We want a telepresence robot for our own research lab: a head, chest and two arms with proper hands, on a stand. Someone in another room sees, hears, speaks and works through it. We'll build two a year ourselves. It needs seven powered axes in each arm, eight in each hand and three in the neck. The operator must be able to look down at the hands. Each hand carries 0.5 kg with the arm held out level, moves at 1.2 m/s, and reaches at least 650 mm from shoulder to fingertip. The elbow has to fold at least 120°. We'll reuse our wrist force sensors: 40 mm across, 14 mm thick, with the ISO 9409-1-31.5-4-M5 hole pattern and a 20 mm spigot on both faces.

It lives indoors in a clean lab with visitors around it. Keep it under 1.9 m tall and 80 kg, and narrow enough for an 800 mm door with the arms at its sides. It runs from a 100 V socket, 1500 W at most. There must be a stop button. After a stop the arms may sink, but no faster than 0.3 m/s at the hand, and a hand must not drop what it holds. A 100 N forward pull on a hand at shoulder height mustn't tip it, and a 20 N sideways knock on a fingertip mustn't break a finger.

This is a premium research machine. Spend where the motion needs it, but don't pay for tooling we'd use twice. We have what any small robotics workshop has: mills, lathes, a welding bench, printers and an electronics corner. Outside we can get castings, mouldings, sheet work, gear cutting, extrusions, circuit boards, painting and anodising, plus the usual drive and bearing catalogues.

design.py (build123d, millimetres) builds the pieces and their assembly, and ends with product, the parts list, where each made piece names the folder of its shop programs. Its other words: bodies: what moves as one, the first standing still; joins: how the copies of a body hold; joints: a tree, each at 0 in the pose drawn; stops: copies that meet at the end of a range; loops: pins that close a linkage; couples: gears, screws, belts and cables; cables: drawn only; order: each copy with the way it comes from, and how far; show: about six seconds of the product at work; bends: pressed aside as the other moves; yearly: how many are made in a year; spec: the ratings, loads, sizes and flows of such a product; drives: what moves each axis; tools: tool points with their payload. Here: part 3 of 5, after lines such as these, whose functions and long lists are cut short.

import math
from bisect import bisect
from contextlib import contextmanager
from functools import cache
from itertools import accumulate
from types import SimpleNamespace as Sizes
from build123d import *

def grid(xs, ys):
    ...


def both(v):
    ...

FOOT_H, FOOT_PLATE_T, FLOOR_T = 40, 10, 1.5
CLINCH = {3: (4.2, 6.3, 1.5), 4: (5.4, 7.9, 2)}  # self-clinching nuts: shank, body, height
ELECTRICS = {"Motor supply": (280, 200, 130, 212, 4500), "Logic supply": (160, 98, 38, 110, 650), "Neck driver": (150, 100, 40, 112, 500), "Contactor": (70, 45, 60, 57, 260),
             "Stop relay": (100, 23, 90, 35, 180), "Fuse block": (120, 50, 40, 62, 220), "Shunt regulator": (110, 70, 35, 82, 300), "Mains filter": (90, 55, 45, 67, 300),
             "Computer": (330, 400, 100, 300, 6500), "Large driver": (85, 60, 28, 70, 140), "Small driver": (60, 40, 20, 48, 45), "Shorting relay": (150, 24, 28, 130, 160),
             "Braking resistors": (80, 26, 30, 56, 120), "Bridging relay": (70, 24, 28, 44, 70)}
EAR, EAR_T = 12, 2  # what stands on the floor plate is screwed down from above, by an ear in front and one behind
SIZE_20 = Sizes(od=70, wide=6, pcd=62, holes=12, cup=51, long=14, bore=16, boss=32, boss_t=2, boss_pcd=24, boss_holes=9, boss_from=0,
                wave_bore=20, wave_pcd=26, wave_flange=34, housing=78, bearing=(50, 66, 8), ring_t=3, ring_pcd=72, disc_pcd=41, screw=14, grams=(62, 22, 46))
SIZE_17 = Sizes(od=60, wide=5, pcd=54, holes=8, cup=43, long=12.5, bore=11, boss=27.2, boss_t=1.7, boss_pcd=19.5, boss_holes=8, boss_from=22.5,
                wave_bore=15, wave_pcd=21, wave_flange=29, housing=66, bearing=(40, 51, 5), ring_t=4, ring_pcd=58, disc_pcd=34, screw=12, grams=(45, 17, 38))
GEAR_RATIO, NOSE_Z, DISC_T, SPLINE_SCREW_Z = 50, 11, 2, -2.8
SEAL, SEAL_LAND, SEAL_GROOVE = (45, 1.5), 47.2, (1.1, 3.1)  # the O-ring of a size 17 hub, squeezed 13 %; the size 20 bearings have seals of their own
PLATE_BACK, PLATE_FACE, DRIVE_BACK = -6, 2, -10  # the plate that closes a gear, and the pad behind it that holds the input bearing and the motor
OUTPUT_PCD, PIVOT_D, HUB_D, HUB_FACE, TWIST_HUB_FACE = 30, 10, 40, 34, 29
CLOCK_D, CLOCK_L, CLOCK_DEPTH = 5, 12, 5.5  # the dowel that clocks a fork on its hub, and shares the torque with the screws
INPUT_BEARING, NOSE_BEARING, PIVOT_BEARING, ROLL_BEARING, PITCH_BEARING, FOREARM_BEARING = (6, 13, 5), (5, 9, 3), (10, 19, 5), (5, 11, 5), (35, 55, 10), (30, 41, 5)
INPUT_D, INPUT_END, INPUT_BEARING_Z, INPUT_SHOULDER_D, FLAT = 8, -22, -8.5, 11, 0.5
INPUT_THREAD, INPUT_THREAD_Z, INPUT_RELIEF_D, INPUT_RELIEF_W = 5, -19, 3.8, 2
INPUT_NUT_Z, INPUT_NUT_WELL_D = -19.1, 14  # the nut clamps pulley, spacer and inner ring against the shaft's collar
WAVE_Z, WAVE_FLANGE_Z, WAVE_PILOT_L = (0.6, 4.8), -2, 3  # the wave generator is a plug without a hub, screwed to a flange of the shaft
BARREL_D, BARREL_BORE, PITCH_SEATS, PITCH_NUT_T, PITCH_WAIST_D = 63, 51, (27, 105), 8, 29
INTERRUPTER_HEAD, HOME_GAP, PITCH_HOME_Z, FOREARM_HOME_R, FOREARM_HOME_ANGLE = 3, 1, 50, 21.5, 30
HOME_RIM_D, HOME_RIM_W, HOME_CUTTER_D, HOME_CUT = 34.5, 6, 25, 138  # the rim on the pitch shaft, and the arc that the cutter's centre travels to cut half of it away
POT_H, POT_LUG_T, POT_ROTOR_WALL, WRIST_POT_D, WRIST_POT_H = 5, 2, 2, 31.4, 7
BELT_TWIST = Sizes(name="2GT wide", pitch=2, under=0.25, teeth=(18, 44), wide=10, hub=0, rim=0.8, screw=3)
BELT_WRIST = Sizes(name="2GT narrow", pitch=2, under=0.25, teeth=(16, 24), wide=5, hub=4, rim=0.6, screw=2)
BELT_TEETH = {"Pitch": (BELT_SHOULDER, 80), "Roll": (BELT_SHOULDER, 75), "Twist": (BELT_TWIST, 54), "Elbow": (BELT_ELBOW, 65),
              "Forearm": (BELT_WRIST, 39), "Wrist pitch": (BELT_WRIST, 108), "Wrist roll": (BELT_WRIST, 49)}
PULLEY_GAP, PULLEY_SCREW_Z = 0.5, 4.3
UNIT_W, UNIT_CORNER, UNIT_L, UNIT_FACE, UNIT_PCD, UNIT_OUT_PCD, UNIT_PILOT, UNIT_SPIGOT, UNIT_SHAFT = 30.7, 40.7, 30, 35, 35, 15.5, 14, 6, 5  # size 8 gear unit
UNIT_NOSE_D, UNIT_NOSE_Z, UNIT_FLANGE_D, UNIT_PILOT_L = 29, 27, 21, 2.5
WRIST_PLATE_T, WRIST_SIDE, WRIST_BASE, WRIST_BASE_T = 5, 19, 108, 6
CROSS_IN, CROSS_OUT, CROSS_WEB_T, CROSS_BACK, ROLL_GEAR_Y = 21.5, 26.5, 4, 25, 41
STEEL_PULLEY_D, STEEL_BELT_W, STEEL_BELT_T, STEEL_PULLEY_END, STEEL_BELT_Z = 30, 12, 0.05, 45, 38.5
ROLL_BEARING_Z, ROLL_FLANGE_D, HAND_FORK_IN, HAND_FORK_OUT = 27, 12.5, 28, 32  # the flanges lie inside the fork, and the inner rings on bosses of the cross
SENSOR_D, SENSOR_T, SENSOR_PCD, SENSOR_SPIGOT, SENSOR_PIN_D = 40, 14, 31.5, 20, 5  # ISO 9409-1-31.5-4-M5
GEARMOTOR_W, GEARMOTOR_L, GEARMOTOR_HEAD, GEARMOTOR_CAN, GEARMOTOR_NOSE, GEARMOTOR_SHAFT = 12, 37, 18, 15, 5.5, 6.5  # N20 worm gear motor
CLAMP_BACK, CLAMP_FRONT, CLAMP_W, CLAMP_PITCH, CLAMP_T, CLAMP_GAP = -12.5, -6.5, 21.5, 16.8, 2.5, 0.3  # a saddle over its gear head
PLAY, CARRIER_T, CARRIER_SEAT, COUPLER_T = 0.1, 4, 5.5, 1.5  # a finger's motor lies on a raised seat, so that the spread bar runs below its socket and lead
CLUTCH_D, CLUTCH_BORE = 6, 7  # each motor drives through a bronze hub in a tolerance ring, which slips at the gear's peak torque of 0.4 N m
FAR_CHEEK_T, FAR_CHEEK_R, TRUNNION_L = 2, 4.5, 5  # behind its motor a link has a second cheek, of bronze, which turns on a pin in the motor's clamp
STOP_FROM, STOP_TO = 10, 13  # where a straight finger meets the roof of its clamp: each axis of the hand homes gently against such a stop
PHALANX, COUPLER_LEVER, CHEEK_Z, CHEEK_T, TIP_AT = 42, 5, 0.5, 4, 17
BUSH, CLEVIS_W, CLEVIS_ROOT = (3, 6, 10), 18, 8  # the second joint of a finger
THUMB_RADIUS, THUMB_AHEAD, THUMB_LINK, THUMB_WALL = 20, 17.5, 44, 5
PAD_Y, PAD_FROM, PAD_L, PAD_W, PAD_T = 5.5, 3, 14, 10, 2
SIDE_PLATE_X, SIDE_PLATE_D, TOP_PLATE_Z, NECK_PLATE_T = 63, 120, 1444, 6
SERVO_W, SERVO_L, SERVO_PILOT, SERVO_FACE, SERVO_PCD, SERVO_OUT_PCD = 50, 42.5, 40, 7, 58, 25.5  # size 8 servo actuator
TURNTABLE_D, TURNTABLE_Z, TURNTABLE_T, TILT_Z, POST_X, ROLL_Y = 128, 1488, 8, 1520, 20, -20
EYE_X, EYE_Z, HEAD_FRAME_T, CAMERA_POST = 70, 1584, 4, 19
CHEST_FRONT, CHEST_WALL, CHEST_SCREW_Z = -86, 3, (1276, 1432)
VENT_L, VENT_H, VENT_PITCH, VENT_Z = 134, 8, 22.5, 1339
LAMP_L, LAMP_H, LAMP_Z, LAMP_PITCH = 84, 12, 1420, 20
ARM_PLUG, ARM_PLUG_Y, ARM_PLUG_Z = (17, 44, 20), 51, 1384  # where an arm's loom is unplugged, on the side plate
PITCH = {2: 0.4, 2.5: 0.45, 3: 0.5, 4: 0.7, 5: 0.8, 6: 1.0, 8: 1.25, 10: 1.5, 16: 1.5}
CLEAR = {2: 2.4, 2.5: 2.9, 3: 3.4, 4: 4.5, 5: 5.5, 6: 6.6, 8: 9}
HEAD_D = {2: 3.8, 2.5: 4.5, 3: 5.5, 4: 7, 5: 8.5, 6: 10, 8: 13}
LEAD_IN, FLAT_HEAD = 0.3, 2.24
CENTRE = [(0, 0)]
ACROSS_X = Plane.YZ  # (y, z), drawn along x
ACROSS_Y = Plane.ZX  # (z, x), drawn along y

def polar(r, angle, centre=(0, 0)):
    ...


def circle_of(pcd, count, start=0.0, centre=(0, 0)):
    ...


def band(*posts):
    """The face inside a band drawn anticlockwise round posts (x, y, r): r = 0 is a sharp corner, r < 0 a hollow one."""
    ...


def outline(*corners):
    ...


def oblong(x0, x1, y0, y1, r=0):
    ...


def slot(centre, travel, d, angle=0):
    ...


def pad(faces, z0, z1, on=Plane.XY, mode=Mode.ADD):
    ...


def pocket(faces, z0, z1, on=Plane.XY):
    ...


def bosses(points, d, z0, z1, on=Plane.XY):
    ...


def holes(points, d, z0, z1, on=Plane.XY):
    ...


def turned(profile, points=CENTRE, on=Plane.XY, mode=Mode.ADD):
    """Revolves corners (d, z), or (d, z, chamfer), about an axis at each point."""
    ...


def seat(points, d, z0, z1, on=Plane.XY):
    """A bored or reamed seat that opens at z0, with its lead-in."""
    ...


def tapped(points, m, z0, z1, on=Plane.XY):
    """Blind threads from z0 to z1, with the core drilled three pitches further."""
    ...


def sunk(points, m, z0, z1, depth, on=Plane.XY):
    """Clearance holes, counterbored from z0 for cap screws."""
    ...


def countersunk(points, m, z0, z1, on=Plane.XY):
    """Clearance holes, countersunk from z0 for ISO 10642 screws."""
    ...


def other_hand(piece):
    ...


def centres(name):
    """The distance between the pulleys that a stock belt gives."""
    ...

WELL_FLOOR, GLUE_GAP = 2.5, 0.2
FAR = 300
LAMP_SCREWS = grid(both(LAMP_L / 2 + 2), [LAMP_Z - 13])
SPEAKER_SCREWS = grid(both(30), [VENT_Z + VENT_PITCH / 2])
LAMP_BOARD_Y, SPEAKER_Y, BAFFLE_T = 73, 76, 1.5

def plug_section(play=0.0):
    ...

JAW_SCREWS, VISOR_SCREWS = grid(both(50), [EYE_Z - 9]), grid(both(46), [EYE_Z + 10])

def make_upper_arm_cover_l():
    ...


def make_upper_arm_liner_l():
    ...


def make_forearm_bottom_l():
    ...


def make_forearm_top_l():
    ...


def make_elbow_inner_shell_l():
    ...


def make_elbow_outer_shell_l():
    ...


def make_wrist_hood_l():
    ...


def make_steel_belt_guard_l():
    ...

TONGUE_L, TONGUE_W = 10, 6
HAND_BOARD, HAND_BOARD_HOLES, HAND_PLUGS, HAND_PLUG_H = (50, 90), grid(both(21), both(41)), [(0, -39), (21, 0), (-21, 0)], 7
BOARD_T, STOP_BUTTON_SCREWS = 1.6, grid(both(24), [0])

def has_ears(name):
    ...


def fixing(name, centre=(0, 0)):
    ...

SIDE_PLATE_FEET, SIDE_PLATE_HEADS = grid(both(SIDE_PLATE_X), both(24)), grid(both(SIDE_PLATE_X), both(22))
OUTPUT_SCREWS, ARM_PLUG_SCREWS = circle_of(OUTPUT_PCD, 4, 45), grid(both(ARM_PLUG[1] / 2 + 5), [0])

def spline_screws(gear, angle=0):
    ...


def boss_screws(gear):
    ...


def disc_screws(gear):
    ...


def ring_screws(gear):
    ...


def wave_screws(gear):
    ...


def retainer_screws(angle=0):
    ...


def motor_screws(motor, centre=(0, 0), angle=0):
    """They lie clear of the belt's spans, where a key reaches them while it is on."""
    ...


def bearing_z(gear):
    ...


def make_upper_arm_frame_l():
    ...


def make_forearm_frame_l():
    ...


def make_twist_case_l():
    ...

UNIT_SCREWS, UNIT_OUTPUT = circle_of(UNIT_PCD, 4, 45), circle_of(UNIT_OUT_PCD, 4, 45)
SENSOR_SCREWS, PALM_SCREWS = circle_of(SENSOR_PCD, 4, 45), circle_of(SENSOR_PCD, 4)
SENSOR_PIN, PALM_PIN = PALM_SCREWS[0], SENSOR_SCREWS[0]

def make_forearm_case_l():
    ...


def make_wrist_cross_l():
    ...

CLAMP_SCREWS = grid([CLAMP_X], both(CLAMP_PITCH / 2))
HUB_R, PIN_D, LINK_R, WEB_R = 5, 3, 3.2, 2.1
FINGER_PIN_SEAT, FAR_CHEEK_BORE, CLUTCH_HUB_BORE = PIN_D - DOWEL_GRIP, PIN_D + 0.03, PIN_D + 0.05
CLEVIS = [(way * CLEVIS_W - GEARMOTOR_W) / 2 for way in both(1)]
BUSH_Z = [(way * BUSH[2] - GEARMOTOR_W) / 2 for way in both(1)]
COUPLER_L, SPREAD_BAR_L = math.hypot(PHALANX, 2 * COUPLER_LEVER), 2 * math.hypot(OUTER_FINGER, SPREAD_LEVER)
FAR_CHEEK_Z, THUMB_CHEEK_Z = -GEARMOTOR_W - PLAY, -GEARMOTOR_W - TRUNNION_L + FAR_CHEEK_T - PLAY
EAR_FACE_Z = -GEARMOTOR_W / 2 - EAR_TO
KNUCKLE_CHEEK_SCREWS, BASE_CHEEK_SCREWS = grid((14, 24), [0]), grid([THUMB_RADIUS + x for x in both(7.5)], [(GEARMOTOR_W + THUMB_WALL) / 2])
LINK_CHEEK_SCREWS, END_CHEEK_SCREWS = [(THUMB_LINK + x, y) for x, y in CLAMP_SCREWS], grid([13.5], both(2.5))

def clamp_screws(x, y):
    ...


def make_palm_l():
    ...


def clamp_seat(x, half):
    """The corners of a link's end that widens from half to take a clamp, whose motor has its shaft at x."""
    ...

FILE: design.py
def shaft_hub(cheek_screws=(), z=FAR_CHEEK_Z):
    """The bore for a clutch, and the threads for the second cheek."""
    holes(CENTRE, CLUTCH_BORE, CHEEK_Z, CHEEK_Z + CHEEK_T)
    tapped(cheek_screws, 2, z, z + 5)


def far_cheek(plan, screws):
    with BuildPart() as part:
        pad(plan, 0, FAR_CHEEK_T)
        holes(CENTRE, FAR_CHEEK_BORE, 0, FAR_CHEEK_T)
        holes(screws, CLEAR[2], 0, FAR_CHEEK_T)
    return part.part


def make_knuckle_cheek():
    return far_cheek(band((0, 0, FAR_CHEEK_R), (*KNUCKLE_CHEEK_SCREWS[1], 3.5)), KNUCKLE_CHEEK_SCREWS)


def make_thumb_base_cheek():
    near, far = ((*p, LINK_R) for p in BASE_CHEEK_SCREWS)
    return far_cheek(band((0, 0, FAR_CHEEK_R), (10, 0, 3), (THUMB_RADIUS, 0, -GEARMOTOR_W / 2 - 0.2), far, near, (6.5, 6.5, -2.5)), BASE_CHEEK_SCREWS)


def make_thumb_link_cheek():
    x, y = LINK_CHEEK_SCREWS[1]
    return far_cheek(band((0, 0, FAR_CHEEK_R), (x - 10, -y - 1.5, -6), (x, -y, LINK_R), (x, y, LINK_R), (x - 10, y + 1.5, -6)), LINK_CHEEK_SCREWS)


def make_thumb_end_cheek():
    return far_cheek(band((0, 0, FAR_CHEEK_R), *((*p, LINK_R) for p in END_CHEEK_SCREWS)), END_CHEEK_SCREWS)


def tongue():
    pad(oblong(*both(TONGUE_W / 2), -(GEARMOTOR_W + TONGUE_W) / 2, -(GEARMOTOR_W - TONGUE_W) / 2), TIP_AT, TIP_AT + TONGUE_L, ACROSS_X)


def make_proximal_link():
    step, stop = PHALANX - CLEVIS_ROOT - 2, -GEARMOTOR_W / 2
    back = [(STOP_FROM, stop, 0), (STOP_TO, stop, 0), (STOP_TO + 4, -HUB_R - 4, -4), (step, -HUB_R, 0), (step, HUB_R, 0)]
    with BuildPart() as part:
        pad(band(*back, (0, 0, HUB_R)), CHEEK_Z, CHEEK_Z + CHEEK_T)
        pad(band(*back, (STOP_FROM, HUB_R, 0)), FAR_CHEEK_Z, CHEEK_Z)
        pad(band((step, HUB_R, 0), (step, -HUB_R, 0), (PHALANX, 0, HUB_R)), *BUSH_Z)
        shaft_hub(KNUCKLE_CHEEK_SCREWS)
        seat([(PHALANX, 0)], BUSH[1], *BUSH_Z)
    return part.part


def make_distal_link():
    lever = (COUPLER_LEVER, COUPLER_LEVER)
    with BuildPart() as part:
        pad(band((0, 0, HUB_R), (TIP_AT, -HUB_R, 0), (TIP_AT, HUB_R, 0)), *CLEVIS)
        pad(band((0, 0, HUB_R), (TIP_AT, -HUB_R, 0), (TIP_AT, HUB_R, 0), (*lever, LINK_R)), CLEVIS[0], BUSH_Z[0] - PLAY)
        pocket(oblong(-FAR, CLEVIS_ROOT, *both(FAR)), BUSH_Z[0] - PLAY, BUSH_Z[1] + PLAY)
        bosses([lever], 2 * LINK_R - 1, EAR_FACE_Z, CLEVIS[0])
        tongue()
        holes(CENTRE, FINGER_PIN_SEAT, *CLEVIS)
        holes([lever], 2, EAR_FACE_Z, BUSH_Z[0])
    return part.part


def link_bar(length):
    with BuildPart() as part:
        pad(slot((length / 2, 0), length / 2, 2 * LINK_R), 0, COUPLER_T)
        holes([(0, 0), (length, 0)], PIN_D, 0, COUPLER_T)
    return part.part


def make_finger_coupler():
    return link_bar(COUPLER_L)


def make_spread_bar():
    return link_bar(SPREAD_BAR_L)


@cache
def make_thumb_base_l():
    side, (x0, x1), neck = GEARMOTOR_W / 2, (THUMB_RADIUS + x for x in both(CLAMP_W / 2)), THUMB_RADIUS - GEARMOTOR_W / 2
    with BuildPart() as part:
        pad(band((0, 0, HUB_R), (side, 1.5 - side, 1.5), (neck, -side, 0), (neck + LINK_R, side - LINK_R, -LINK_R), (x1, side, 0), (x1, side + THUMB_WALL, 0),
                 (x0, side + THUMB_WALL, 0), (x0 - LINK_R, HUB_R + LINK_R, -LINK_R)), CHEEK_Z, CHEEK_Z + CHEEK_T)  # its flank meets the palm when the thumb lies flat
        pad(oblong(x0, x1, side, side + THUMB_WALL), FAR_CHEEK_Z, THUMB_AHEAD + CLAMP_FRONT)
        shaft_hub(BASE_CHEEK_SCREWS)
        countersunk([(THUMB_AHEAD + x, THUMB_RADIUS + y) for x, y in CLAMP_SCREWS], 2, side + THUMB_WALL, side, ACROSS_Y)
    return part.part


def make_thumb_link():
    half = -CLAMP_FRONT  # its flank meets the thumb base when it stands square
    with BuildPart() as part:
        pad(band((0, 0, HUB_R), (8, 1.5 - half, 1.5), (8, half - 1.5, 1.5)), CHEEK_Z, CHEEK_Z + CHEEK_T)
        pad(outline((8, -half, 0), *clamp_seat(THUMB_LINK, half), (8, half, 0)), CHEEK_Z, CHEEK_Z + CHEEK_T)
        shaft_hub()
        countersunk(clamp_screws(THUMB_LINK, 0), 2, CHEEK_Z + CHEEK_T, CHEEK_Z)
    return part.part


def make_thumb_end():
    with BuildPart() as part:
        pad(band((0, 0, HUB_R), (8, -6.5, 1.5), (TIP_AT, -HUB_R, 0), (TIP_AT, HUB_R, 0), (8, 6.5, 1.5)), CHEEK_Z, CHEEK_Z + CHEEK_T)  # a shoulder meets the thumb link at full curl
        pad(oblong(10, TIP_AT, *both(HUB_R)), THUMB_CHEEK_Z, CHEEK_Z)
        tongue()
        shaft_hub(END_CHEEK_SCREWS, THUMB_CHEEK_Z)
    return part.part


# ======== Neck and head

SERVO_SCREWS, SERVO_OUTPUT, SERVO_SPIGOT = circle_of(SERVO_PCD, 4, 45), circle_of(SERVO_OUT_PCD, 4, 45), 12
TURNTABLE_H = TURNTABLE_Z - TOP_PLATE_Z - SERVO_FACE
POST_SCREWS, NECK_LINK_T = grid([POST_X + NECK_PLATE_T / 2], both(12)), 5
ROLL_SERVO = Plane((TILT_Z - EYE_Z, ROLL_Y, -POST_X), x_dir=(1, 0, 0), z_dir=(0, -1, 0))  # as the neck link sees it
CAMERA_W, CAMERA_T, CAMERA_SCREWS, LENS_D, LENS_L = 22, 12, [(-8, -8), (8, 8)], 14, 17
EYE_BOARD, EYE_PADS, LAMP_BOARD, LAMP_PADS = (-11, 11, -11, 26), (0, 22), (-50, 50, -18, 6), (0, -13)


def servo_seat(on=Plane.XY):
    seat(CENTRE, SERVO_PILOT, 0, NECK_PLATE_T, on)
    sunk(SERVO_SCREWS, 3, NECK_PLATE_T, 0, 3.2, on)


def make_top_plate():
    with BuildPart() as part:
        pad(oblong(*both(SIDE_PLATE_X + 6), -29, 29, 5), 0, NECK_PLATE_T)
        servo_seat()
        holes(SIDE_PLATE_HEADS, CLEAR[4], 0, NECK_PLATE_T)
    return part.part


def make_turntable():
    under = TURNTABLE_H - TURNTABLE_T
    with BuildPart() as part:
        turned([(SERVO_SPIGOT, 0, LEAD_IN), (36, 0, 0.5), (36, under), (TURNTABLE_D, under, 1), (TURNTABLE_D, TURNTABLE_H, 2), (SERVO_SPIGOT, TURNTABLE_H)])
        sunk(SERVO_OUTPUT, 3, TURNTABLE_H, 0, TURNTABLE_H - 11)
        holes(POST_SCREWS, CLEAR[3], under, TURNTABLE_H)
    return part.part


def make_neck_post():
    foot = TILT_Z - TURNTABLE_Z
    with BuildPart() as part:
        pad(outline((-26, -26, 6), (foot, -26, 0), (foot, 26, 0), (-26, 26, 6)), 0, NECK_PLATE_T)
        servo_seat()
        tapped([(y, NECK_PLATE_T / 2) for _, y in POST_SCREWS], 3, foot, foot - 7, ACROSS_X)
    return part.part


def make_neck_link():
    middle, front, z1 = TILT_Z - EYE_Z, ROLL_Y - NECK_PLATE_T, SERVO_FACE + NECK_LINK_T
    with BuildPart() as part:
        pad(band((0, 0, 17), (middle + 20, 6, 8), (middle - 26, ROLL_Y + 4, 0), (middle - 26, front, 0), (middle + 26, front, 0)), SERVO_FACE, z1)
        pad(oblong(middle - 26, middle + 26, front, ROLL_Y), -POST_X - 26, SERVO_FACE)
        seat(CENTRE, SERVO_SPIGOT, SERVO_FACE, z1)
        holes(SERVO_OUTPUT, CLEAR[3], SERVO_FACE, z1)
        servo_seat(ROLL_SERVO)
    return part.part


def make_head_frame():
    top = HEAD_FRAME_T + CAMERA_POST
    with BuildPart() as part:
        pad(band((0, 0, 19), (8, EYE_X + 8, 3.5), (-8, EYE_X + 8, 3.5), (0, 0, 19), (-8, -EYE_X - 8, 3.5), (8, -EYE_X - 8, 3.5)), 0, HEAD_FRAME_T)
        pad([oblong(*both(11.5), y - 11.5, y + 11.5, 3.5) for y in both(EYE_X)], HEAD_FRAME_T, top)  # they bring the lenses up to the windows
        seat(CENTRE, SERVO_SPIGOT, 0, HEAD_FRAME_T)
        holes(SERVO_OUTPUT + [(EYE_Z - z, x) for x, z in JAW_SCREWS + VISOR_SCREWS], CLEAR[3], 0, HEAD_FRAME_T)
        sunk([(-y, side * EYE_X + x) for side in both(1) for x, y in CAMERA_SCREWS], 2, 0, top, CAMERA_POST)
        holes(grid([0], both(EYE_X)), 10, 0, top)
    return part.part


def make_lamp_window():
    with BuildPart() as part:
        pad(slot((0, 0), (LAMP_L - LAMP_H) / 2, LAMP_H - 2 * GLUE_GAP), 0, CHEST_WALL)
    return part.part


def make_speaker_baffle():
    with BuildPart() as part:
        pad(oblong(*both(VENT_L / 2 + 7), -2 * VENT_PITCH, VENT_PITCH, 4), 0, BAFFLE_T)
        pocket(slot((0, 0), 15, 10), 0, BAFFLE_T)
        holes([(x, 0) for x, _ in SPEAKER_SCREWS], CLEAR[3], 0, BAFFLE_T)
    return part.part


def bare_board(extent, screws, d):
    pad(oblong(*extent, 2), 0, BOARD_T)
    holes(screws, d, 0, BOARD_T)


def make_lamp_board():
    with BuildPart() as part:
        bare_board(LAMP_BOARD, [(x, z - LAMP_Z) for x, z in LAMP_SCREWS], 3.2)
    return part.part


def make_eye_board():
    with BuildPart() as part:
        bare_board(EYE_BOARD, CAMERA_SCREWS, 2.2)
        holes(CENTRE, LENS_D + 0.6, 0, BOARD_T)
    return part.part


def make_hand_driver_board():
    with BuildPart() as part:
        bare_board((*both(HAND_BOARD[0] / 2), *both(HAND_BOARD[1] / 2)), HAND_BOARD_HOLES, 3.2)
    return part.part


# ======== The right side's own pieces

def make_upper_arm_cover_r():
    return other_hand(make_upper_arm_cover_l())


def make_upper_arm_liner_r():
    return other_hand(make_upper_arm_liner_l())


def make_forearm_bottom_r():
    return other_hand(make_forearm_bottom_l())


def make_forearm_top_r():
    return other_hand(make_forearm_top_l())


def make_elbow_inner_shell_r():
    return other_hand(make_elbow_inner_shell_l())


def make_elbow_outer_shell_r():
    return other_hand(make_elbow_outer_shell_l())


def make_wrist_hood_r():
    return other_hand(make_wrist_hood_l())


def make_steel_belt_guard_r():
    return other_hand(make_steel_belt_guard_l())


def make_upper_arm_frame_r():
    return other_hand(make_upper_arm_frame_l())


def make_forearm_frame_r():
    return other_hand(make_forearm_frame_l())


def make_twist_case_r():
    return other_hand(make_twist_case_l())


def make_forearm_case_r():
    return other_hand(make_forearm_case_l())


def make_wrist_cross_r():
    return other_hand(make_wrist_cross_l())


def make_palm_r():
    return other_hand(make_palm_l())


def make_thumb_base_r():
    return other_hand(make_thumb_base_l())


# ======== Bought pieces, to their catalogue sizes

def thread(m, start, end, male=False):
    return {"male": male, "d": m, "pitch": PITCH.get(m, 1.5), "from": list(start), "to": list(end)}


def threads(points, m, z0, z1):
    return [thread(m, (*p, z0), (*p, z1)) for p in points]


def hexagon(across):
    return outline(*((*polar(across / math.sqrt(3), 60 * k), 0) for k in range(6)))


KEY = {2: 1.5, 2.5: 2, 3: 2.5, 4: 3, 5: 4, 8: 6}


def cap_screw(m, length):
    with BuildPart() as part:
        turned([(0, -length), (m, -length, 0.12 * m), (m, 0), (HEAD_D[m], 0), (HEAD_D[m], m, 0.1 * m), (0, m)])
        pocket(hexagon(KEY[m]), m, 0.45 * m)
    return part.part


def button_screw(m, length):
    with BuildPart() as part:
        turned([(0, -length), (m, -length, 0.12 * m), (m, 0), (1.9 * m, 0), (1.9 * m, 0.08 * m), (1.72 * m, 0.22 * m), (0.8 * m, 0.55 * m), (0, 0.55 * m)])
        pocket(hexagon(0.62 * m), 0.55 * m, 0.15 * m)
    return part.part

def set_screw(m, length):
    with BuildPart() as part:
        turned([(0, -length), (m, -length, 0.12 * m), (m, 0), (0, 0)])
        pocket(hexagon(0.48 * m), 0, -1.5)
    return part.part


def countersunk_screw(m, length):
    with BuildPart() as part:
        turned([(0, -length), (m, -length, 0.1 * m), (m, (1 - FLAT_HEAD) * m / 2), (FLAT_HEAD * m, 0), (0, 0)])
        pocket(hexagon(0.62 * m), 0, -0.44 * m)
    return part.part


def o_ring(bore, cord):
    with BuildPart() as part:
        Torus((bore + cord) / 2, cord / 2)
    return part.part


SHOULDER_SCREWS = {PIN_D: (2, 2.5, 5, 1.6), ROLL_BEARING[0]: (4, 5, 8, 2)}  # by the shoulder: thread and its length, head and its height


def shoulder_screw(d, length):
    m, long, head, high = SHOULDER_SCREWS[d]
    with BuildPart() as part:
        turned([(0, -length - long), (m, -length - long, 0.1 * m), (m, -length), (d - 0.03, -length), (d - 0.03, 0), (head, 0), (head, high, 0.2), (0, high)])
        pocket(hexagon(d / 2), high, 0.4)
    return part.part


def dowel(d, length):
    with BuildPart() as part:
        turned([(0, 0), (d, 0, d / 10), (d, length, d / 10), (0, length)])
    return part.part


def pull_dowel():
    with BuildPart() as part:
        add(dowel(CLOCK_D + 0.01, CLOCK_L))  # m6
        holes(CENTRE, 2.5, CLOCK_L - 6, CLOCK_L)
    return part.part


def sleeve(bore, outside, z0, z1):
    with BuildPart() as part:
        turned([(bore, z0), (outside, z0), (outside, z1), (bore, z1)])
    return part.part


def bearing_half(size, outer):
    bore, outside, wide = size
    split, flange = bore + (outside - bore) * (0.32 if bore < 20 else 0.5), HAND_FORK_IN - ROLL_BEARING_Z
    seat_d, race = (outside, split + 0.1) if outer else (bore, split)
    with BuildPart() as part:
        turned([(race, 0), (seat_d, 0, 0.2), (seat_d, wide, 0.2), (race, wide)])
        if outer and size is ROLL_BEARING:
            turned([(outside - 1, 0), (ROLL_FLANGE_D, 0), (ROLL_FLANGE_D, flange), (outside - 1, flange)])
            for z0, z1 in ((0, 0.3), (wide, wide - 0.3)):  # the shields lie sunk
                holes(CENTRE, outside - 1.5, z0, z1)
    return part.part


def lock_nut():
    with BuildPart() as part:
        turned([(PITCH_BEARING[0], 0), (50, 0, 0.5), (50, PITCH_NUT_T - 1), (43, PITCH_NUT_T), (PITCH_BEARING[0], PITCH_NUT_T)])
        holes(circle_of(43, 4), 3.5, 0, 4)
    return part.part


def circular_spline(gear):
    with BuildPart() as part:
        turned([(gear.cup + 0.4, 0), (gear.od - 0.02, 0, LEAD_IN), (gear.od - 0.02, gear.wide, LEAD_IN), (gear.cup + 0.4, gear.wide)])
        holes(spline_screws(gear), CLEAR[3], 0, gear.wide)
    return part.part


def flexspline(gear):
    inside, boss = gear.cup - 1.2, gear.long - gear.boss_t
    with BuildPart() as part:
        turned([(inside, 0.4), (gear.cup, 0.4), (gear.cup, gear.long - 0.6), (gear.boss, gear.long - 0.6), (gear.boss, gear.long), (gear.bore, gear.long, LEAD_IN), (gear.bore, boss), (gear.boss, boss), (gear.boss, gear.long - 1.2), (inside, gear.long - 1.2)])
        holes(boss_screws(gear), CLEAR[4], boss, gear.long)
    return part.part


def wave_generator(gear):
    with BuildPart() as part:
        add(sleeve(gear.wave_bore, gear.cup - 1.4, *WAVE_Z))
        holes(wave_screws(gear), 3, *WAVE_Z)
    return part.part


def motor_case(motor):
    with BuildPart() as part:
        turned([(motor.shaft + 0.1, -1.5), (motor.pilot, -1.5), (motor.pilot, 0), (motor.d, 0, 0.5), (motor.d, motor.long, 0.5), (motor.shaft + 0.1, motor.long)])
        holes(motor_screws(motor), motor.screw, 0, motor.thread)
    return part.part


def flatted_shaft(d, z0, z1, flat_to, flats=(0,)):
    with BuildPart() as part:
        bosses(CENTRE, d, z0, z1)
        for angle in flats:
            pocket(Rot(0, 0, angle) * oblong(d / 2 - FLAT, d, *both(d)), z0, flat_to)
    return part.part


def encoder(motor):
    d, long = motor.encoder
    with BuildPart() as part:
        turned([(0, 0), (d, 0), (d, long, 1), (0, long)])
        pad(oblong(-d / 2 - 1, 0, -5, 5), 1, long - 1)  # the keyed socket
    return part.part


def pulley_d(belt, teeth):
    return teeth * belt.pitch / math.pi - 2 * belt.under


def pulley_screws(belt, teeth, bore):
    """The height of a pulley's set screws, and the radius at which they come out: in the hub, or between the teeth if it has none."""
    return (-belt.hub / 2, bore / 2 - FLAT + 4) if belt.hub else (-PULLEY_SCREW_Z, pulley_d(belt, teeth) / 2)


def pulley(belt, teeth, bore, flats):
    d, (screw_z, screw_r), z0 = pulley_d(belt, teeth), pulley_screws(belt, teeth, bore), -belt.hub - belt.rim
    bare = belt is BELT_TWIST and teeth == belt.teeth[1]  # the motor's pulley alone guides this belt, and the nut is sunk
    z1, rim = z0 - belt.wide, d if bare else max(d + 3, 2 * screw_r + 1)
    with BuildPart() as part:
        bosses(CENTRE, d, z0, z1)
        bosses(CENTRE, rim, z0, z0 + belt.rim)
        bosses(CENTRE, rim, z1, z1 - belt.rim)
        if belt.hub:
            bosses(CENTRE, 2 * screw_r, 0, -belt.hub)
        if bare:
            holes(CENTRE, INPUT_NUT_WELL_D, INPUT_NUT_Z - DRIVE_BACK + PULLEY_GAP, z1 - belt.rim)
        holes(CENTRE, bore, 0, z1 - belt.rim)
        pocket([outline(*((*polar(d / 2 + out, (k + a) * 360 / teeth), 0) for out, a in ((0.1, -0.27), (0.1, 0.27), (-0.38 * belt.pitch, 0.16), (-0.38 * belt.pitch, -0.16)))) for k in range(teeth)], z0, z1)
        for angle in flats:
            holes([(0, screw_z)], belt.screw, 0, 2 * screw_r, ACROSS_X.rotated((0, 0, angle)))
    return part.part


def endless(r0, r1, far, t, wide):
    with BuildPart() as part:
        pad(band((0, 0, r0 + t), (far, 0, r1 + t)), *both(wide / 2))
        pocket(band((0, 0, r0), (far, 0, r1)), *both(wide / 2))
    return part.part


def timing_belt(name):  # drawn without its teeth
    belt = BELT_TEETH[name][0]
    return endless(pulley_d(belt, belt.teeth[1]) / 2, pulley_d(belt, belt.teeth[0]) / 2, centres(name), 0.3 * belt.pitch, belt.wide - 1)


def steel_belt():
    with BuildPart() as part:
        add(endless(STEEL_PULLEY_D / 2, STEEL_PULLEY_D / 2, ROLL_GEAR_Y, STEEL_BELT_T, STEEL_BELT_W))
        holes(CENTRE, CLEAR[4], -FAR, FAR, ACROSS_X)
    return part.part


def unit_case():
    with BuildPart() as part:
        pad(oblong(*both(UNIT_W / 2), *both(UNIT_W / 2), 3.4), 0, UNIT_NOSE_Z)
        bosses(CENTRE, UNIT_NOSE_D, UNIT_NOSE_Z, UNIT_L)
        bosses(CENTRE, UNIT_PILOT - 0.02, -UNIT_PILOT_L, 0)
        holes(CENTRE, UNIT_SHAFT + 0.1, -UNIT_PILOT_L, UNIT_L)
        holes(CENTRE, UNIT_FLANGE_D + 0.1, UNIT_L - 6, UNIT_L)
        holes(UNIT_SCREWS, 3, 0, 7)
    return part.part


def output_flange(d, z0, face, spigot, screws):
    with BuildPart() as part:
        turned([(0, z0), (d, z0), (d, face, LEAD_IN), (spigot - 0.02, face), (spigot - 0.02, face + 2, LEAD_IN), (0, face + 2)])
        holes(screws, 3, face - 7, face)
    return part.part


def servo_case():
    with BuildPart() as part:
        pad(oblong(*both(SERVO_W / 2), *both(SERVO_W / 2), 5), -10, 0)
        bosses(CENTRE, SERVO_W - 1, -SERVO_L, -10)
        pad(oblong(-8, 8, 0, SERVO_W / 2 + 1), 4 - SERVO_L, 14 - SERVO_L)  # the keyed socket
        bosses(CENTRE, SERVO_PILOT - 0.02, 0, 3)
        holes(CENTRE, 33.6, -8, 3)
        holes(SERVO_SCREWS, 3, -10, 0)
    return part.part


def interrupter(length):
    with BuildPart() as part:
        turned([(0, -length), (3, -length, 0.3), (3, 0), (0, 0)])
        pad(hexagon(5), 0, INTERRUPTER_HEAD)
    return part.part


def pot_d(gear):
    return gear.ring_pcd - 6


def pot_track(gear):
    lugs = ring_screws(gear)[1::3]
    with BuildPart() as part:
        bosses(CENTRE, pot_d(gear), 0, POT_H)
        pad(band(*((*p, 3.5) for p in lugs)), 0, POT_LUG_T)
        holes(CENTRE, HUB_D + 2 * POT_ROTOR_WALL + 0.2, 0, POT_H)
        holes(lugs, CLEAR[2.5], 0, POT_LUG_T)
    return part.part


def wrist_pot_track():
    with BuildPart() as part:
        bosses(CENTRE, WRIST_POT_D, UNIT_NOSE_Z, UNIT_NOSE_Z + WRIST_POT_H)
        holes(CENTRE, UNIT_NOSE_D - 0.06, UNIT_NOSE_Z, UNIT_L + 0.2)
        holes(CENTRE, UNIT_FLANGE_D + 2 * POT_ROTOR_WALL + 0.2, UNIT_L, UNIT_FACE)
    return part.part


def force_sensor():
    with BuildPart() as part:
        turned([(0, -2), (SENSOR_SPIGOT - 0.02, -2, LEAD_IN), (SENSOR_SPIGOT - 0.02, 0), (SENSOR_D, 0, 0.5), (SENSOR_D, SENSOR_T, 0.5), (SENSOR_SPIGOT - 0.02, SENSOR_T), (SENSOR_SPIGOT - 0.02, SENSOR_T + 2, LEAD_IN), (0, SENSOR_T + 2)])
        holes(SENSOR_SCREWS, 5, 0, 6)
        holes(PALM_SCREWS, 5, SENSOR_T - 6, SENSOR_T)
        holes([SENSOR_PIN], SENSOR_PIN_D + 0.02, 0, 5.5)
        holes([PALM_PIN], SENSOR_PIN_D + 0.02, SENSOR_T - 5.5, SENSOR_T)
    return part.part


SOCKET_H = 2


def gearmotor_case():
    half, head, rear = GEARMOTOR_W / 2, GEARMOTOR_NOSE - GEARMOTOR_HEAD, GEARMOTOR_NOSE - GEARMOTOR_L
    with BuildPart() as part:
        bosses([(0, -half)], GEARMOTOR_W - 0.2, rear, head, ACROSS_X)
        pocket([oblong(rear, head, y, y + 2) for y in (half - 1, -half - 1)], -GEARMOTOR_W, 0)  # the can's flats
        pad(oblong(head, GEARMOTOR_NOSE, *both(half), 0.5), -GEARMOTOR_W, 0)
        pad(oblong(rear, head - GEARMOTOR_CAN, -4, 4), -GEARMOTOR_W - SOCKET_H, -half)  # the encoder's keyed socket
        holes(CENTRE, PIN_D + 0.1, -9, 0)
    return part.part


def camera():
    with BuildPart() as part:
        pad(oblong(*both(CAMERA_W / 2), *both(CAMERA_W / 2), 2), 0, CAMERA_T)
        turned([(0, CAMERA_T), (LENS_D, CAMERA_T), (LENS_D, CAMERA_T + LENS_L, 0.5), (LENS_D - 3, CAMERA_T + LENS_L), (LENS_D - 5, CAMERA_T + LENS_L - 1.5), (0, CAMERA_T + LENS_L - 0.5)])
        bosses(CENTRE, 8, -6, 0)  # the socket
        holes(CAMERA_SCREWS, 2, 0, CAMERA_T)
    return part.part


def speaker():
    with BuildPart() as part:
        pad(oblong(-35, 35, -6, 6, 4), 0, 2)
        pad(oblong(-24, 24, -12, 12, 6), 0, 10)
        pocket(oblong(-21, 21, -9, 9, 6), 0, 2)
        holes([(x, 0) for x, _ in SPEAKER_SCREWS], CLEAR[3], 0, 2)
    return part.part


TERMINAL_H = 8


def fixing_screw(name):
    return 4 if ELECTRICS[name][2] > 30 else 3


def cased(name):
    """A supply, driver or relay: its case, its terminal strip, and two ears or two threads underneath."""
    w, d, h, *_ = ELECTRICS[name]
    with BuildPart() as part:
        pad(oblong(*both(w / 2), *both(d / 2), 2), 0, h)
        if name == "Computer":
            pad(oblong(-60, 60, -d / 2 - TERMINAL_H, 0), 30, 60)
            pocket([oblong(x, x + 5, -d / 2, 3 - d / 2) for x in range(75, 150, 10)], 15, h - 15)
        else:
            pad(oblong(*both(0.35 * w), -5, 5), h, h + TERMINAL_H)
        if has_ears(name):
            pad(oblong(-7, 7, *both(d / 2 + EAR), 2), 0, EAR_T)
        holes(fixing(name), CLEAR[4] if has_ears(name) else fixing_screw(name), 0, 8)
    return part.part


def stop_button():
    with BuildPart() as part:
        pad(oblong(-34, 34, -34, 34, 6), 0, 52)
        turned([(0, 52), (28, 52), (28, 68), (40, 70), (40, 78, 3), (0, 81)])
        holes(STOP_BUTTON_SCREWS, 4, 0, 8)
        holes(CENTRE, 12, 0, 8)
    return part.part


def receiver():
    with BuildPart() as part:
        pad(oblong(-27, 0, -16, 16, 2), 0, 3)
        pad(oblong(-3, 0, -16, 16), 0, 24)
        pad(oblong(-3, 84, -22, 22, 3), 24, 29)
        pad(oblong(4, 66, -18, 18, 3), 29, 44)
        holes(grid([-20], both(10)), CLEAR[4], 0, 3)
    return part.part


def foot():
    with BuildPart() as part:
        turned([(0, 0), (50, 0), (50, 8), (22, 18), (10, 18), (10, FOOT_H + 16, 1), (0, FOOT_H + 16)])
        pad(hexagon(14), 18, 24)
    return part.part


def nut(m, across, high):
    with BuildPart() as part:
        pad(hexagon(across), 0, high)
        holes(CENTRE, m, 0, high)
    return part.part


def clinch_nut(m):
    shank, body_d, high = CLINCH[m]
    with BuildPart() as part:
        turned([(m, -0.9), (shank, -0.9), (shank, 0), (body_d, 0), (body_d, high), (m, high)])
    return part.part


def grommet(d, t, lip):
    with BuildPart() as part:
        turned([(d - 4, -2), (d + lip, -2, 0.5), (d + lip, 0), (d, 0), (d, t), (d + lip, t), (d + lip, t + 2, 0.5), (d - 4, t + 2)])
    return part.part


def gland():
    with BuildPart() as part:
        turned([(0, -8), (12, -8, 0.8), (12, 0), (14, 0), (14, 18, 3), (0, 18)])
        pad(hexagon(15), 0, 5)
        holes(CENTRE, 5, -8, 18)
    return part.part


PLUG_L = 42


def harness_plug():
    with BuildPart() as part:
        turned([(0, -PLUG_L), (14, -PLUG_L), (22, 8 - PLUG_L), (22, -18), (26, -18, 1), (26, 0, 1), (0, 0)])
        pad(plug_section(), 0, 14)
    return part.part


def pendant_socket():
    with BuildPart() as part:
        turned([(0, -18), (20, -18, 2), (20, -3), (26, -3, 1), (26, 0), (16, 0), (16, 14), (0, 14)])
    return part.part


def arm_connector():  # plug and socket are drawn as one
    wide, long, high = ARM_PLUG
    with BuildPart() as part:
        pad(oblong(*both(long / 2 + 10), *both(wide / 2), 2), 0, 3)
        pad(oblong(*both(long / 2), *both(wide / 2), 2), 0, high)
        holes(ARM_PLUG_SCREWS, CLEAR[3], 0, 3)
    return part.part


# ======== Where each copy sits, what it moves with, and the order in which it goes on

class Frame:
    """A place on the robot. On the right side hand is -1: the same numbers then give the mirror image."""

    def __init__(self, plane=Plane.XY, hand=1):
        self.plane, self.hand = plane, hand

    def way(self, x, y, z):
        return self.plane.x_dir * x + self.plane.y_dir * (y * self.hand) + self.plane.z_dir * z

    def point(self, x=0, y=0, z=0):
        return self.plane.origin + self.way(x, y, z)

    def at(self, x=0, y=0, z=0, up=(0, 0, 1), along=(1, 0, 0)):
        return Frame(Plane(self.point(x, y, z), x_dir=self.way(*along), z_dir=self.way(*up)), self.hand)

    def on(self, plane):
        return self.at(*plane.origin, tuple(plane.z_dir), tuple(plane.x_dir))

    def turn(self, angle, axis=Axis.Z):
        return self.at(up=tuple(Vector(0, 0, 1).rotate(axis, angle)), along=tuple(Vector(1, 0, 0).rotate(axis, angle)))

    def flip(self, z=0):
        return self.at(z=z, up=(0, 0, -1))

    def plain(self):
        return Frame(self.plane)

    def own(self, name):
        return f"{name} {'L' if self.hand > 0 else 'R'}"


X, Y, Z, BACK_X, BACK_Y, BACK_Z = (1, 0, 0), (0, 1, 0), (0, 0, 1), (-1, 0, 0), (0, -1, 0), (0, 0, -1)
WORLD = Frame()
SIDES = {"left": WORLD, "right": Frame(Plane.XY.rotated((0, 0, 180)), -1)}
PLACES, BOUGHT, BODIES, STEPS = {}, {}, {"stand": []}, [[]]
JOINS, JOINTS, STOPS, LOOPS, COUPLES, BENDS, DRIVES, TOOLS, CABLES, PORTS = [], [], [], [], [], [], [], [], [], {}


def listed(vector):
    return [round(v, 6) for v in vector]


def copy_of(piece, frame, body):
    PLACES.setdefault(piece, []).append(frame.plane.location)
    name = f"{piece}-{len(PLACES[piece])}"
    BODIES.setdefault(body, []).append(name)
    return name


def step(copies, frame, come, travel=60):
    STEPS[-1].append({"put": copies, "from": listed(frame.way(*come)), "travel": travel} if STEPS[-1] else {"put": copies})


def by_way(frame, *moves, back=1):
    """Gives a step just taken its way in: straight moves, from its place outward."""
    STEPS[-1][-back] = {"put": STEPS[-1][-back]["put"], "path": [listed(frame.way(*move)) for move in moves]}


def put(piece, frame, body, come=Z, **joins):
    """One copy, brought in from come; press=..., weld=... name what it is joined to."""
    name = copy_of(piece, frame, body)
    step([name], frame, come)
    for how, others in joins.items():
        JOINS.extend([name, other, how] for other in ([others] if isinstance(others, str) else others))
    return name


@contextmanager
def aside(name, frame, come=Z):
    """What is put inside is built on the bench, and then brought in as one."""
    STEPS.append([])
    yield
    steps = STEPS.pop()
    STEPS[-1].append({"group": name, "steps": steps})
    step([f"@{name}"], frame, come, 150)


def buy(piece, sold_as, shape, *sizes, **entry):
    BOUGHT.setdefault(piece, (lambda: shape(*sizes), {"bought": sold_as, **entry}))
    return piece


def screws(m, length, frame, points, z, body, head=1, kind="Cap", finish="blackened steel"):
    """Screws whose heads bear at z, on the side head. In the arms and neck they are class 12.9, and go in with medium threadlocker."""
    standard, shape = {"Cap": ("ISO4762", cap_screw), "Button": ("ISO7380", button_screw), "Set": ("ISO4026", set_screw), "Countersunk": ("ISO10642", countersunk_screw)}[kind]
    piece = buy(f"{kind} screw M{m}x{length}", f"{standard} M{m}x{length}", shape, m, length, finish=finish)
    step([copy_of(piece, frame.at(*p, z, up=(0, 0, head)), body) for p in points], frame, (0, 0, head), length + 4)


def lock(m, frame, flat, body, length=4):
    """A set screw along x, down on the flat of a shaft."""
    screws(m, length, frame.at(up=X, along=Z), CENTRE, flat + length, body, kind="Set")


def pin(d, length, frame, body, come=Z, **joins):
    return put(buy(f"Dowel {d}x{length}", f"ISO2338 {d}x{length}", dowel, d, length), frame, body, come, **joins)


def clock(frame, fork_copy, body):
    """The dowel through a fork, flush with the face at which it is pressed in; its thread is for the puller."""
    put(buy("Pull dowel", f"dowel pin with internal thread DIN 7979 {CLOCK_D} x {CLOCK_L}", pull_dowel, material="bearing steel 100Cr6"), frame.at(z=-CLOCK_L), body, press=fork_copy)


def pivot_screw(length, frame, body, d=PIN_D):
    m, long, *_ = SHOULDER_SCREWS[d]
    piece = buy(f"Shoulder screw {length}", f"low-head shoulder screw {d} x {length}, M{m}, with locking patch", shoulder_screw, d, length, material="steel C45", finish="blackened steel",
                threads=[thread(m, (0, 0, -length), (0, 0, -length - long), True)])
    return put(piece, frame.at(z=length), body)


def inserts(frame, points, z, shell, body, mouth=1):  # knurled, and melted in rather than pressed
    for p in points:
        put(buy("Insert M3", "INSERT M3x4", sleeve, 3, 4, -4, 0), frame.at(*p, z, up=(0, 0, mouth)), body, press=shell)


def clinch(m, frame, sheet):
    put(buy(f"Clinch nut M{m}", f"CLINCH M{m}", clinch_nut, m), frame, "stand", press=sheet)


def line_hole(d, t, frame, plate, body="stand", lip=5):
    put(buy(f"Grommet {d}", f"rubber grommet {d} x {t}", grommet, d, t, lip, material="rubber", finish="black rubber"), frame, body, snap=plate)


BEARINGS = {INPUT_BEARING: ("686", "sealed ball bearing 686-2RS, 6 x 13 x 5"), NOSE_BEARING: ("MR95", "sealed ball bearing MR95-2RS, 5 x 9 x 3"), PIVOT_BEARING: ("6800", "BEARING 6800"),
            ROLL_BEARING: ("F685", "flanged ball bearing F685ZZ, 5 x 11 x 5"), PITCH_BEARING: ("71907", "sealed angular contact ball bearing 71907-2RZ, 35 x 55 x 10"),
            SIZE_20.bearing: ("RA5008", "sealed crossed roller bearing 50 x 66 x 8"), SIZE_17.bearing: ("CRBT405", "crossed roller bearing 40 x 51 x 5"),
            FOREARM_BEARING: ("CRBT305", "crossed roller bearing 30 x 41 x 5")}


def bearing(size, frame, outer_body, inner_body, housing, come=Z, how="press"):
    """Sets a bearing in its seat, and gives the name of its inner ring."""
    code, sold_as = BEARINGS[size]
    outer, inner = (copy_of(buy(f"Bearing {code} {ring} ring", sold_as, bearing_half, size, ring == "outer", material="bearing steel 100Cr6"), frame, body) for ring, body in (("outer", outer_body), ("inner", inner_body)))
    step([outer, inner], frame, come)
    if housing:
        JOINS.append([outer, housing, how])
    return inner


def hinge(name, on, moves, frame, span=None, sense=1):
    JOINTS.append({"name": name, "type": "hinge", "on": on, "moves": moves, "at": listed(frame.point()), "axis": listed(frame.way(*Z) * (sense * frame.hand)), **({"range": list(span)} if span else {})})


def bolt_motor(name, motor, frame, plate_t, body, socket, kind="Cap"):
    """A motor with its encoder, screwed on from behind its plate."""
    sold_as, rotor, rear = f"DC motor {motor.name} 48 V with encoder, flatted shaft {motor.shaft} x {motor.reach}", f"{name} motor", frame.turn(socket).at(z=motor.long)
    case = copy_of(buy(f"Motor {motor.name} case", sold_as, motor_case, motor, grams=motor.grams, finish="blackened steel", threads=threads(motor_screws(motor), motor.screw, 0, motor.thread)), frame, body)
    shaft = copy_of(buy(f"Motor {motor.name} shaft", sold_as, flatted_shaft, motor.shaft, -motor.reach, motor.long, -4, motor.flats, material="steel C45"), frame.turn(180), rotor)
    counter = copy_of(buy(f"Motor {motor.name} encoder", sold_as, encoder, motor, grams=12, finish="black plastic"), rear, body)
    step([case, shaft, counter], frame, Z)
    screws(motor.screw, 8, frame, motor_screws(motor), -plate_t, body, -1, kind)
    PORTS[name] = (body, rear.at(-motor.encoder[0] / 2 - 1, 0, motor.encoder[1] / 2, up=BACK_X, along=Z))
    return Sizes(case=case, shaft=shaft, hub=(motor.shaft, frame.turn(180).at(z=-plate_t - PULLEY_GAP), rotor, motor.flats))


def fit_motor(name, motor, frame, plate_t, belt, body, socket=0):
    parts = bolt_motor(name, motor, frame, plate_t, body, socket)
    parts.pulley = fit_pulley(belt, 0, *parts.hub)
    return parts


def fit_pulley(belt, which, bore, frame, body, flats=(0,)):
    """A pulley, with a set screw on each flat of its shaft."""
    teeth = belt.teeth[which]
    z, r = pulley_screws(belt, teeth, bore)
    piece = buy(f"Pulley {belt.name} {teeth}T" + f" bore {bore}" * (not belt.hub), f"timing pulley {belt.name}, {teeth} teeth, bore {bore}" + ", without hub" * (not belt.hub), pulley, belt, teeth, bore, flats,
                material="aluminium 6061-T6", threads=[thread(belt.screw, (*polar(bore / 2, angle), z), (*polar(r, angle), z)) for angle in flats])
    name = put(piece, frame, body, BACK_Z)
    for angle in flats:
        lock(belt.screw, frame.plain().turn(angle).at(z=z), bore / 2 - FLAT, body, 4 if belt.hub else 3)
    return name


# Shoulder: 0.187 N m of the 150 W motor x 50 / 16 x 50 x 0.8; the peaks are the gears' own, and need 41 N in a shoulder belt, 28 N at the elbow and 38 N at the twist
RATINGS = {"Pitch": (21.4, 39, 120), "Roll": (21.4, 39, 120), "Twist": (7.5, 21, 150), "Elbow": (7.5, 21, 150),
           "Forearm": (1.1, 3.3, 200), "Wrist pitch": (1.1, 3.3, 200), "Wrist roll": (1.1, 3.3, 200)}  # N m rated, N m peak, degrees a second


def belt_up(name, kind, frame, back, home, gear, motor, sense=1, ratio=-GEAR_RATIO, output=None):
    """Lays the belt, and couples motor, gear input and joint."""
    belt, teeth = BELT_TEETH[kind]
    piece = buy(f"{kind} belt", f"timing belt {belt.name}, {teeth * belt.pitch} long, {belt.wide - 1} wide", timing_belt, kind, material="rubber", finish="black rubber")
    loop = copy_of(piece, frame.at(z=back - PULLEY_GAP - belt.hub - belt.rim - belt.wide / 2), home)
    STEPS[-1].append({"put": [loop], "in_place": "wound"})  # an endless belt: it goes on with its second pulley, and the motor is then set tight
    hinge(f"{name} input", home, f"{name} input", frame, sense=sense)
    hinge(f"{name} motor", home, f"{name} motor", frame.at(centres(kind)), sense=sense)
    COUPLES.append({"follows": f"{name} input", "drive": output or name, "ratio": ratio, "between": [gear.input, gear.output], "unit": True})
    COUPLES.append({"follows": f"{name} motor", "drive": f"{name} input", "between": [motor.pulley, gear.pulley], "belt": loop})
    DRIVES.append({"joint": name, "by": [motor.case, motor.shaft], **dict(zip(("rated", "peak", "speed"), RATINGS[kind])), "brake": False})


def gear_part(what, shape, gear, which, **more):
    size = 20 if gear is SIZE_20 else 17
    return buy(f"{what} {size}", f"strain wave gear set CSD-{size}-50", shape, gear, grams=gear.grams[which], finish="steel", **more)


def splines(gear, frame, out, home, moved):
    """Flexspline and circular spline go into a housing from behind."""
    flex = put(gear_part("Flexspline", flexspline, gear, 1), out, moved, BACK_Z)
    screws(4, 8, out, boss_screws(gear), gear.long - gear.boss_t, moved, -1)
    put(gear_part("Circular spline", circular_spline, gear, 0), frame, home, BACK_Z)
    return flex


def home_sensor(name, frame, body, length):
    piece = buy(f"Photo-interrupter {length}", f"reflective photo-interrupter M3 x {length}, 5 V, with lead and plug", interrupter, length, grams=round(0.4 + length / 25, 1), finish="steel", threads=[thread(3, (0, 0, 0), (0, 0, -length), True)])
    put(piece, frame, body)
    PORTS[f"{name} sensor"] = (body, frame.at(z=INTERRUPTER_HEAD))


def potentiometer(size, shape, sizes, bore, z0, z1, frame, home, moved, shaft):
    """Its track stays with the housing; its wiper ring is a light press on the shaft."""
    sold_as = f"endless hollow-shaft potentiometer 5 kilohm with ribbed bores, lead and plug, size {size}"
    track = copy_of(buy(f"Potentiometer {size} track", sold_as, shape, *sizes, grams=size // 2, finish="black plastic"), frame, home)
    wiper = copy_of(buy(f"Potentiometer {size} wiper", sold_as, sleeve, bore - 0.06, bore + 2 * POT_ROTOR_WALL, z0, z1, grams=1, finish="black plastic"), frame, moved)
    step([track, wiper], frame, Z)
    JOINS.append([wiper, shaft, "press"])
    return track


def cartridge(name, gear, hub_piece, frame, out, home, moved):
    """Housing, crossed-roller bearing, hub, potentiometer and splines; out is the hub's own frame."""
    kind, (z0, z1) = "Roll" if gear is SIZE_20 else "Elbow", bearing_z(gear)
    housing = put(f"{kind} housing", frame, home)
    inner = bearing(gear.bearing, frame.at(z=z0), home, moved, housing)
    put(f"{kind} bearing ring", frame.at(z=z1), home)
    ring, lugs = frame.at(z=z1 + gear.ring_t).plain(), ring_screws(gear)[1::3]
    screws(2.5, 8, ring, [p for p in ring_screws(gear) if p not in lugs], 0, home, kind="Button")
    if gear is SIZE_17:
        with aside(f"{name} hub", frame):
            hub_copy = put(hub_piece, out, moved, press=inner)
            put(buy("Hub seal", f"ORING {SEAL[0]}x{SEAL[1]}", o_ring, *SEAL, material="rubber NBR"), out.at(z=z1 + sum(SEAL_GROOVE) / 2), moved)
    else:
        hub_copy = put(hub_piece, out, moved, press=inner)
    potentiometer(20 if gear is SIZE_20 else 17, pot_track, [gear], HUB_D, 0.5, POT_H, ring, home, moved, hub_copy)
    screws(2.5, 10, ring, lugs, POT_LUG_T, home, kind="Button")
    PORTS[f"{name} sensor"] = (home, ring.at(pot_d(gear) / 2, 0, POT_H - 2, up=X, along=Z))
    put(f"{kind} clamp disc", out.flip(z0), moved)
    screws(2, 6, out, disc_screws(gear), gear.long, moved, -1, "Countersunk")
    return splines(gear, frame, out, home, moved)


def pitch_cartridge(name, frame, home, moved):
    barrel, out = put("Pitch barrel", frame, home), frame.turn(-90)
    near = bearing(PITCH_BEARING, frame.at(z=PITCH_SEATS[0]), home, moved, barrel, BACK_Z)
    far = bearing(PITCH_BEARING, frame.at(z=PITCH_SEATS[1]), home, moved, barrel)
    put("Pitch shaft", out, moved, press=[near, far])  # journals, here and in every joint, are k5 but drawn at their nominal size
    put(buy("Preload nut", "precision lock nut M35 x 1.5, face holes", lock_nut, material="steel C45", threads=[thread(35, (0, 0, 0), (0, 0, PITCH_NUT_T))]), frame.at(z=PITCH_SEATS[0] - PITCH_NUT_T), moved, BACK_Z)
    home_sensor(name, frame.at(-BARREL_D / 2, 0, PITCH_HOME_Z, up=BACK_X, along=Y), home, math.floor((BARREL_D - HOME_RIM_D) / 2 - HOME_GAP))
    return splines(SIZE_20, frame, out, home, moved)


def close_gear(name, gear, belt, frame, plate, home, moved, build):
    """Stands the input shaft in its plate, slides a cartridge over the wave generator, and fits the gear's pulley. Both rings of the rear bearing are clamped."""
    rotor, shaft, pulley_z = f"{name} input", frame.turn(180), DRIVE_BACK - PULLEY_GAP
    rear = bearing(INPUT_BEARING, frame.at(z=INPUT_BEARING_Z), home, rotor, plate, BACK_Z)
    put("Bearing retainer", frame.flip(INPUT_BEARING_Z), home)
    screws(2, 6, frame, retainer_screws(), DRIVE_BACK, home, -1, "Countersunk")
    with aside(rotor, frame):
        spindle = put("Input shaft" if gear is SIZE_20 else "Elbow input shaft", shaft, rotor, press=rear)
        wave = put(gear_part("Wave generator", wave_generator, gear, 2, threads=threads(wave_screws(gear), 3, *WAVE_Z)), shaft, rotor)
        screws(3, 6, shaft, wave_screws(gear), WAVE_FLANGE_Z, rotor, -1, "Countersunk")
        JOINS.append([spindle, bearing(NOSE_BEARING, frame.at(z=NOSE_Z), moved, rotor, None), "press"])
    with aside(f"{name} cartridge", frame):
        flex = build()
    screws(3, gear.screw, frame, spline_screws(gear), SPLINE_SCREW_Z, home, -1)
    put(buy("Input spacer", "ground steel spacer 6 x 8 x 2", sleeve, INPUT_BEARING[0] + 0.05, INPUT_D, pulley_z, INPUT_BEARING_Z, material="steel C45"), shaft, rotor, BACK_Z)
    wheel = fit_pulley(belt, 1, INPUT_BEARING[0], shaft.at(z=pulley_z), rotor)
    put(buy("Input nut", "ISO4035 M5", nut, INPUT_THREAD, 8, 2.5), shaft.flip(INPUT_NUT_Z), rotor)
    return Sizes(input=wave, output=flex, pulley=wheel)


def gear_unit(name, frame, out, home, moved, lead=None):
    """lead: the angle at which its potentiometer's lead leaves, if it has one."""
    sold_as = "strain wave gearbox CSF-8-50-1U-F"
    case = copy_of(buy("Wrist gear case", sold_as, unit_case, grams=79, finish="black anodised", threads=threads(UNIT_SCREWS, 3, 0, 7)), frame, home)
    output = copy_of(buy("Wrist gear output", sold_as, output_flange, UNIT_FLANGE_D, UNIT_L - 6, UNIT_FACE, UNIT_SPIGOT, UNIT_OUTPUT, grams=35, finish="steel", threads=threads(UNIT_OUTPUT, 3, UNIT_FACE, UNIT_FACE - 7)), out, moved)
    shaft = copy_of(buy("Wrist gear input", sold_as, flatted_shaft, UNIT_SHAFT, -16, UNIT_L - 6.5, -4, material="steel C45"), frame.turn(180), f"{name} input")
    step([case, output, shaft], frame, Z)
    if lead is not None:
        JOINS.append([potentiometer(8, wrist_pot_track, [], UNIT_FLANGE_D, UNIT_L + 0.2, UNIT_NOSE_Z + WRIST_POT_H, frame, home, moved, output), case, "press"])
        PORTS[f"{name} sensor"] = (home, frame.turn(lead).at(WRIST_POT_D / 2, 0, UNIT_L + 1, up=X, along=Z))
    screws(3, 10, frame, UNIT_SCREWS, -WRIST_PLATE_T, home, -1)
    return Sizes(input=shaft, output=output, pulley=fit_pulley(BELT_WRIST, 1, UNIT_SHAFT, frame.turn(180).at(z=-WRIST_PLATE_T - PULLEY_GAP), f"{name} input"))


def gearmotor(name, frame, angle, home, moved, span, come=Z):
    """A gearmotor whose shaft has turned by angle. Its worm holds a grip without current."""
    sold_as = "N20 worm gear motor 12 V 1.5 W with encoder, self-locking"
    case = copy_of(buy("Hand motor case", sold_as, gearmotor_case, grams=19, finish="blackened steel"), frame, home)
    shaft = copy_of(buy("Hand motor output", sold_as, flatted_shaft, PIN_D, -GEARMOTOR_SHAFT, 9, -CHEEK_Z, material="steel C45"), frame.turn(angle + 180).flip(), moved)
    step([case, shaft], frame, come)
    hinge(name, home, moved, frame, span)
    DRIVES.append({"joint": name, "by": [case, shaft], "rated": 0.15, "peak": 0.4, "speed": 180})
    PORTS[name] = (home, frame.at(GEARMOTOR_NOSE - GEARMOTOR_L, 0, -GEARMOTOR_W - SOCKET_H / 2, up=BACK_X, along=Z))
    return shaft


def screw_clamp(seat_frame, plate_t, body):
    screws(2, 2 * math.ceil(plate_t / 2) + 4, seat_frame, CLAMP_SCREWS, -plate_t, body, -1, "Countersunk")


def home_stop(name, at, *between):
    STOPS.append({"joint": name, "at": at, "between": list(between)})


def clutch(link, frame, body, shaft):
    """The tolerance ring and hub are pressed into a link on the bench; the hub then slides on to its shaft with retaining compound."""
    piece = buy("Tolerance ring", f"stainless tolerance ring {CLUTCH_D} x {CLUTCH_BORE} x {CHEEK_T}, slipping at 0.4 N m", sleeve, CLUTCH_D - 0.06, CLUTCH_BORE + 0.06, 0, CHEEK_T,
                material="stainless spring steel 301")  # drawn without its waves
    put("Clutch hub", frame.turn(180), body, press=put(piece, frame, body, press=link), glue=shaft)


def on_shaft(piece, frame, body, shaft):
    with aside(f"{body} and clutch", frame):
        link = put(piece, frame, body)
        clutch(link, frame.at(z=CHEEK_Z), body, shaft)
    return link


def second_cheek(piece, z, frame, body):
    put(piece, frame.at(z=z - FAR_CHEEK_T) if frame.hand > 0 else frame.flip(z), body, (0, 0, -frame.hand))


def screw_cheek(points, z, frame, body):
    """A second cheek is tightened once it sits on its pin, so that it puts no strain on the motor's shaft."""
    screws(2, 6, frame, points, z - FAR_CHEEK_T, body, -1)


def trunnion(frame, z, clamp, body):
    """The greased pin on which a second cheek turns."""
    pin(PIN_D, TRUNNION_L, frame.at(z=z), body, BACK_Z, press=clamp)


def thumb_clamp(frame, plate_t, body):
    with aside(f"{body} clamp", frame, BACK_Z):
        trunnion(frame, THUMB_CHEEK_Z - FAR_CHEEK_T, put("Thumb clamp", frame.flip(), body), body)
    screw_clamp(frame.flip(), plate_t, body)


def fingertip(frame, link, body, side=1):
    """The pad faces along y times side."""
    tip = frame.at(TIP_AT, 0, -GEARMOTOR_W / 2, up=(0, 0, side * frame.hand)).plain()
    put("Finger pad", tip.at(PAD_FROM, PAD_Y, up=Y), body, glue=put("Fingertip", tip, body, X, glue=link))


def second_bend(curl):
    """How far the crossed coupler bends a finger's second joint."""
    to_pin = Vector(COUPLER_LEVER, -COUPLER_LEVER) - Vector(*polar(PHALANX, curl))
    lever = math.hypot(COUPLER_LEVER, COUPLER_LEVER)
    opening = math.acos((to_pin.length ** 2 + lever ** 2 - COUPLER_L ** 2) / (2 * to_pin.length * lever))
    return math.degrees(math.atan2(to_pin.Y, to_pin.X) - opening) % 360 - 45 - curl


def link_between(piece, frame, a, b, z, body, come):
    return put(piece, frame.at(*a, z, along=(b[0] - a[0], b[1] - a[1], 0)), body, come)
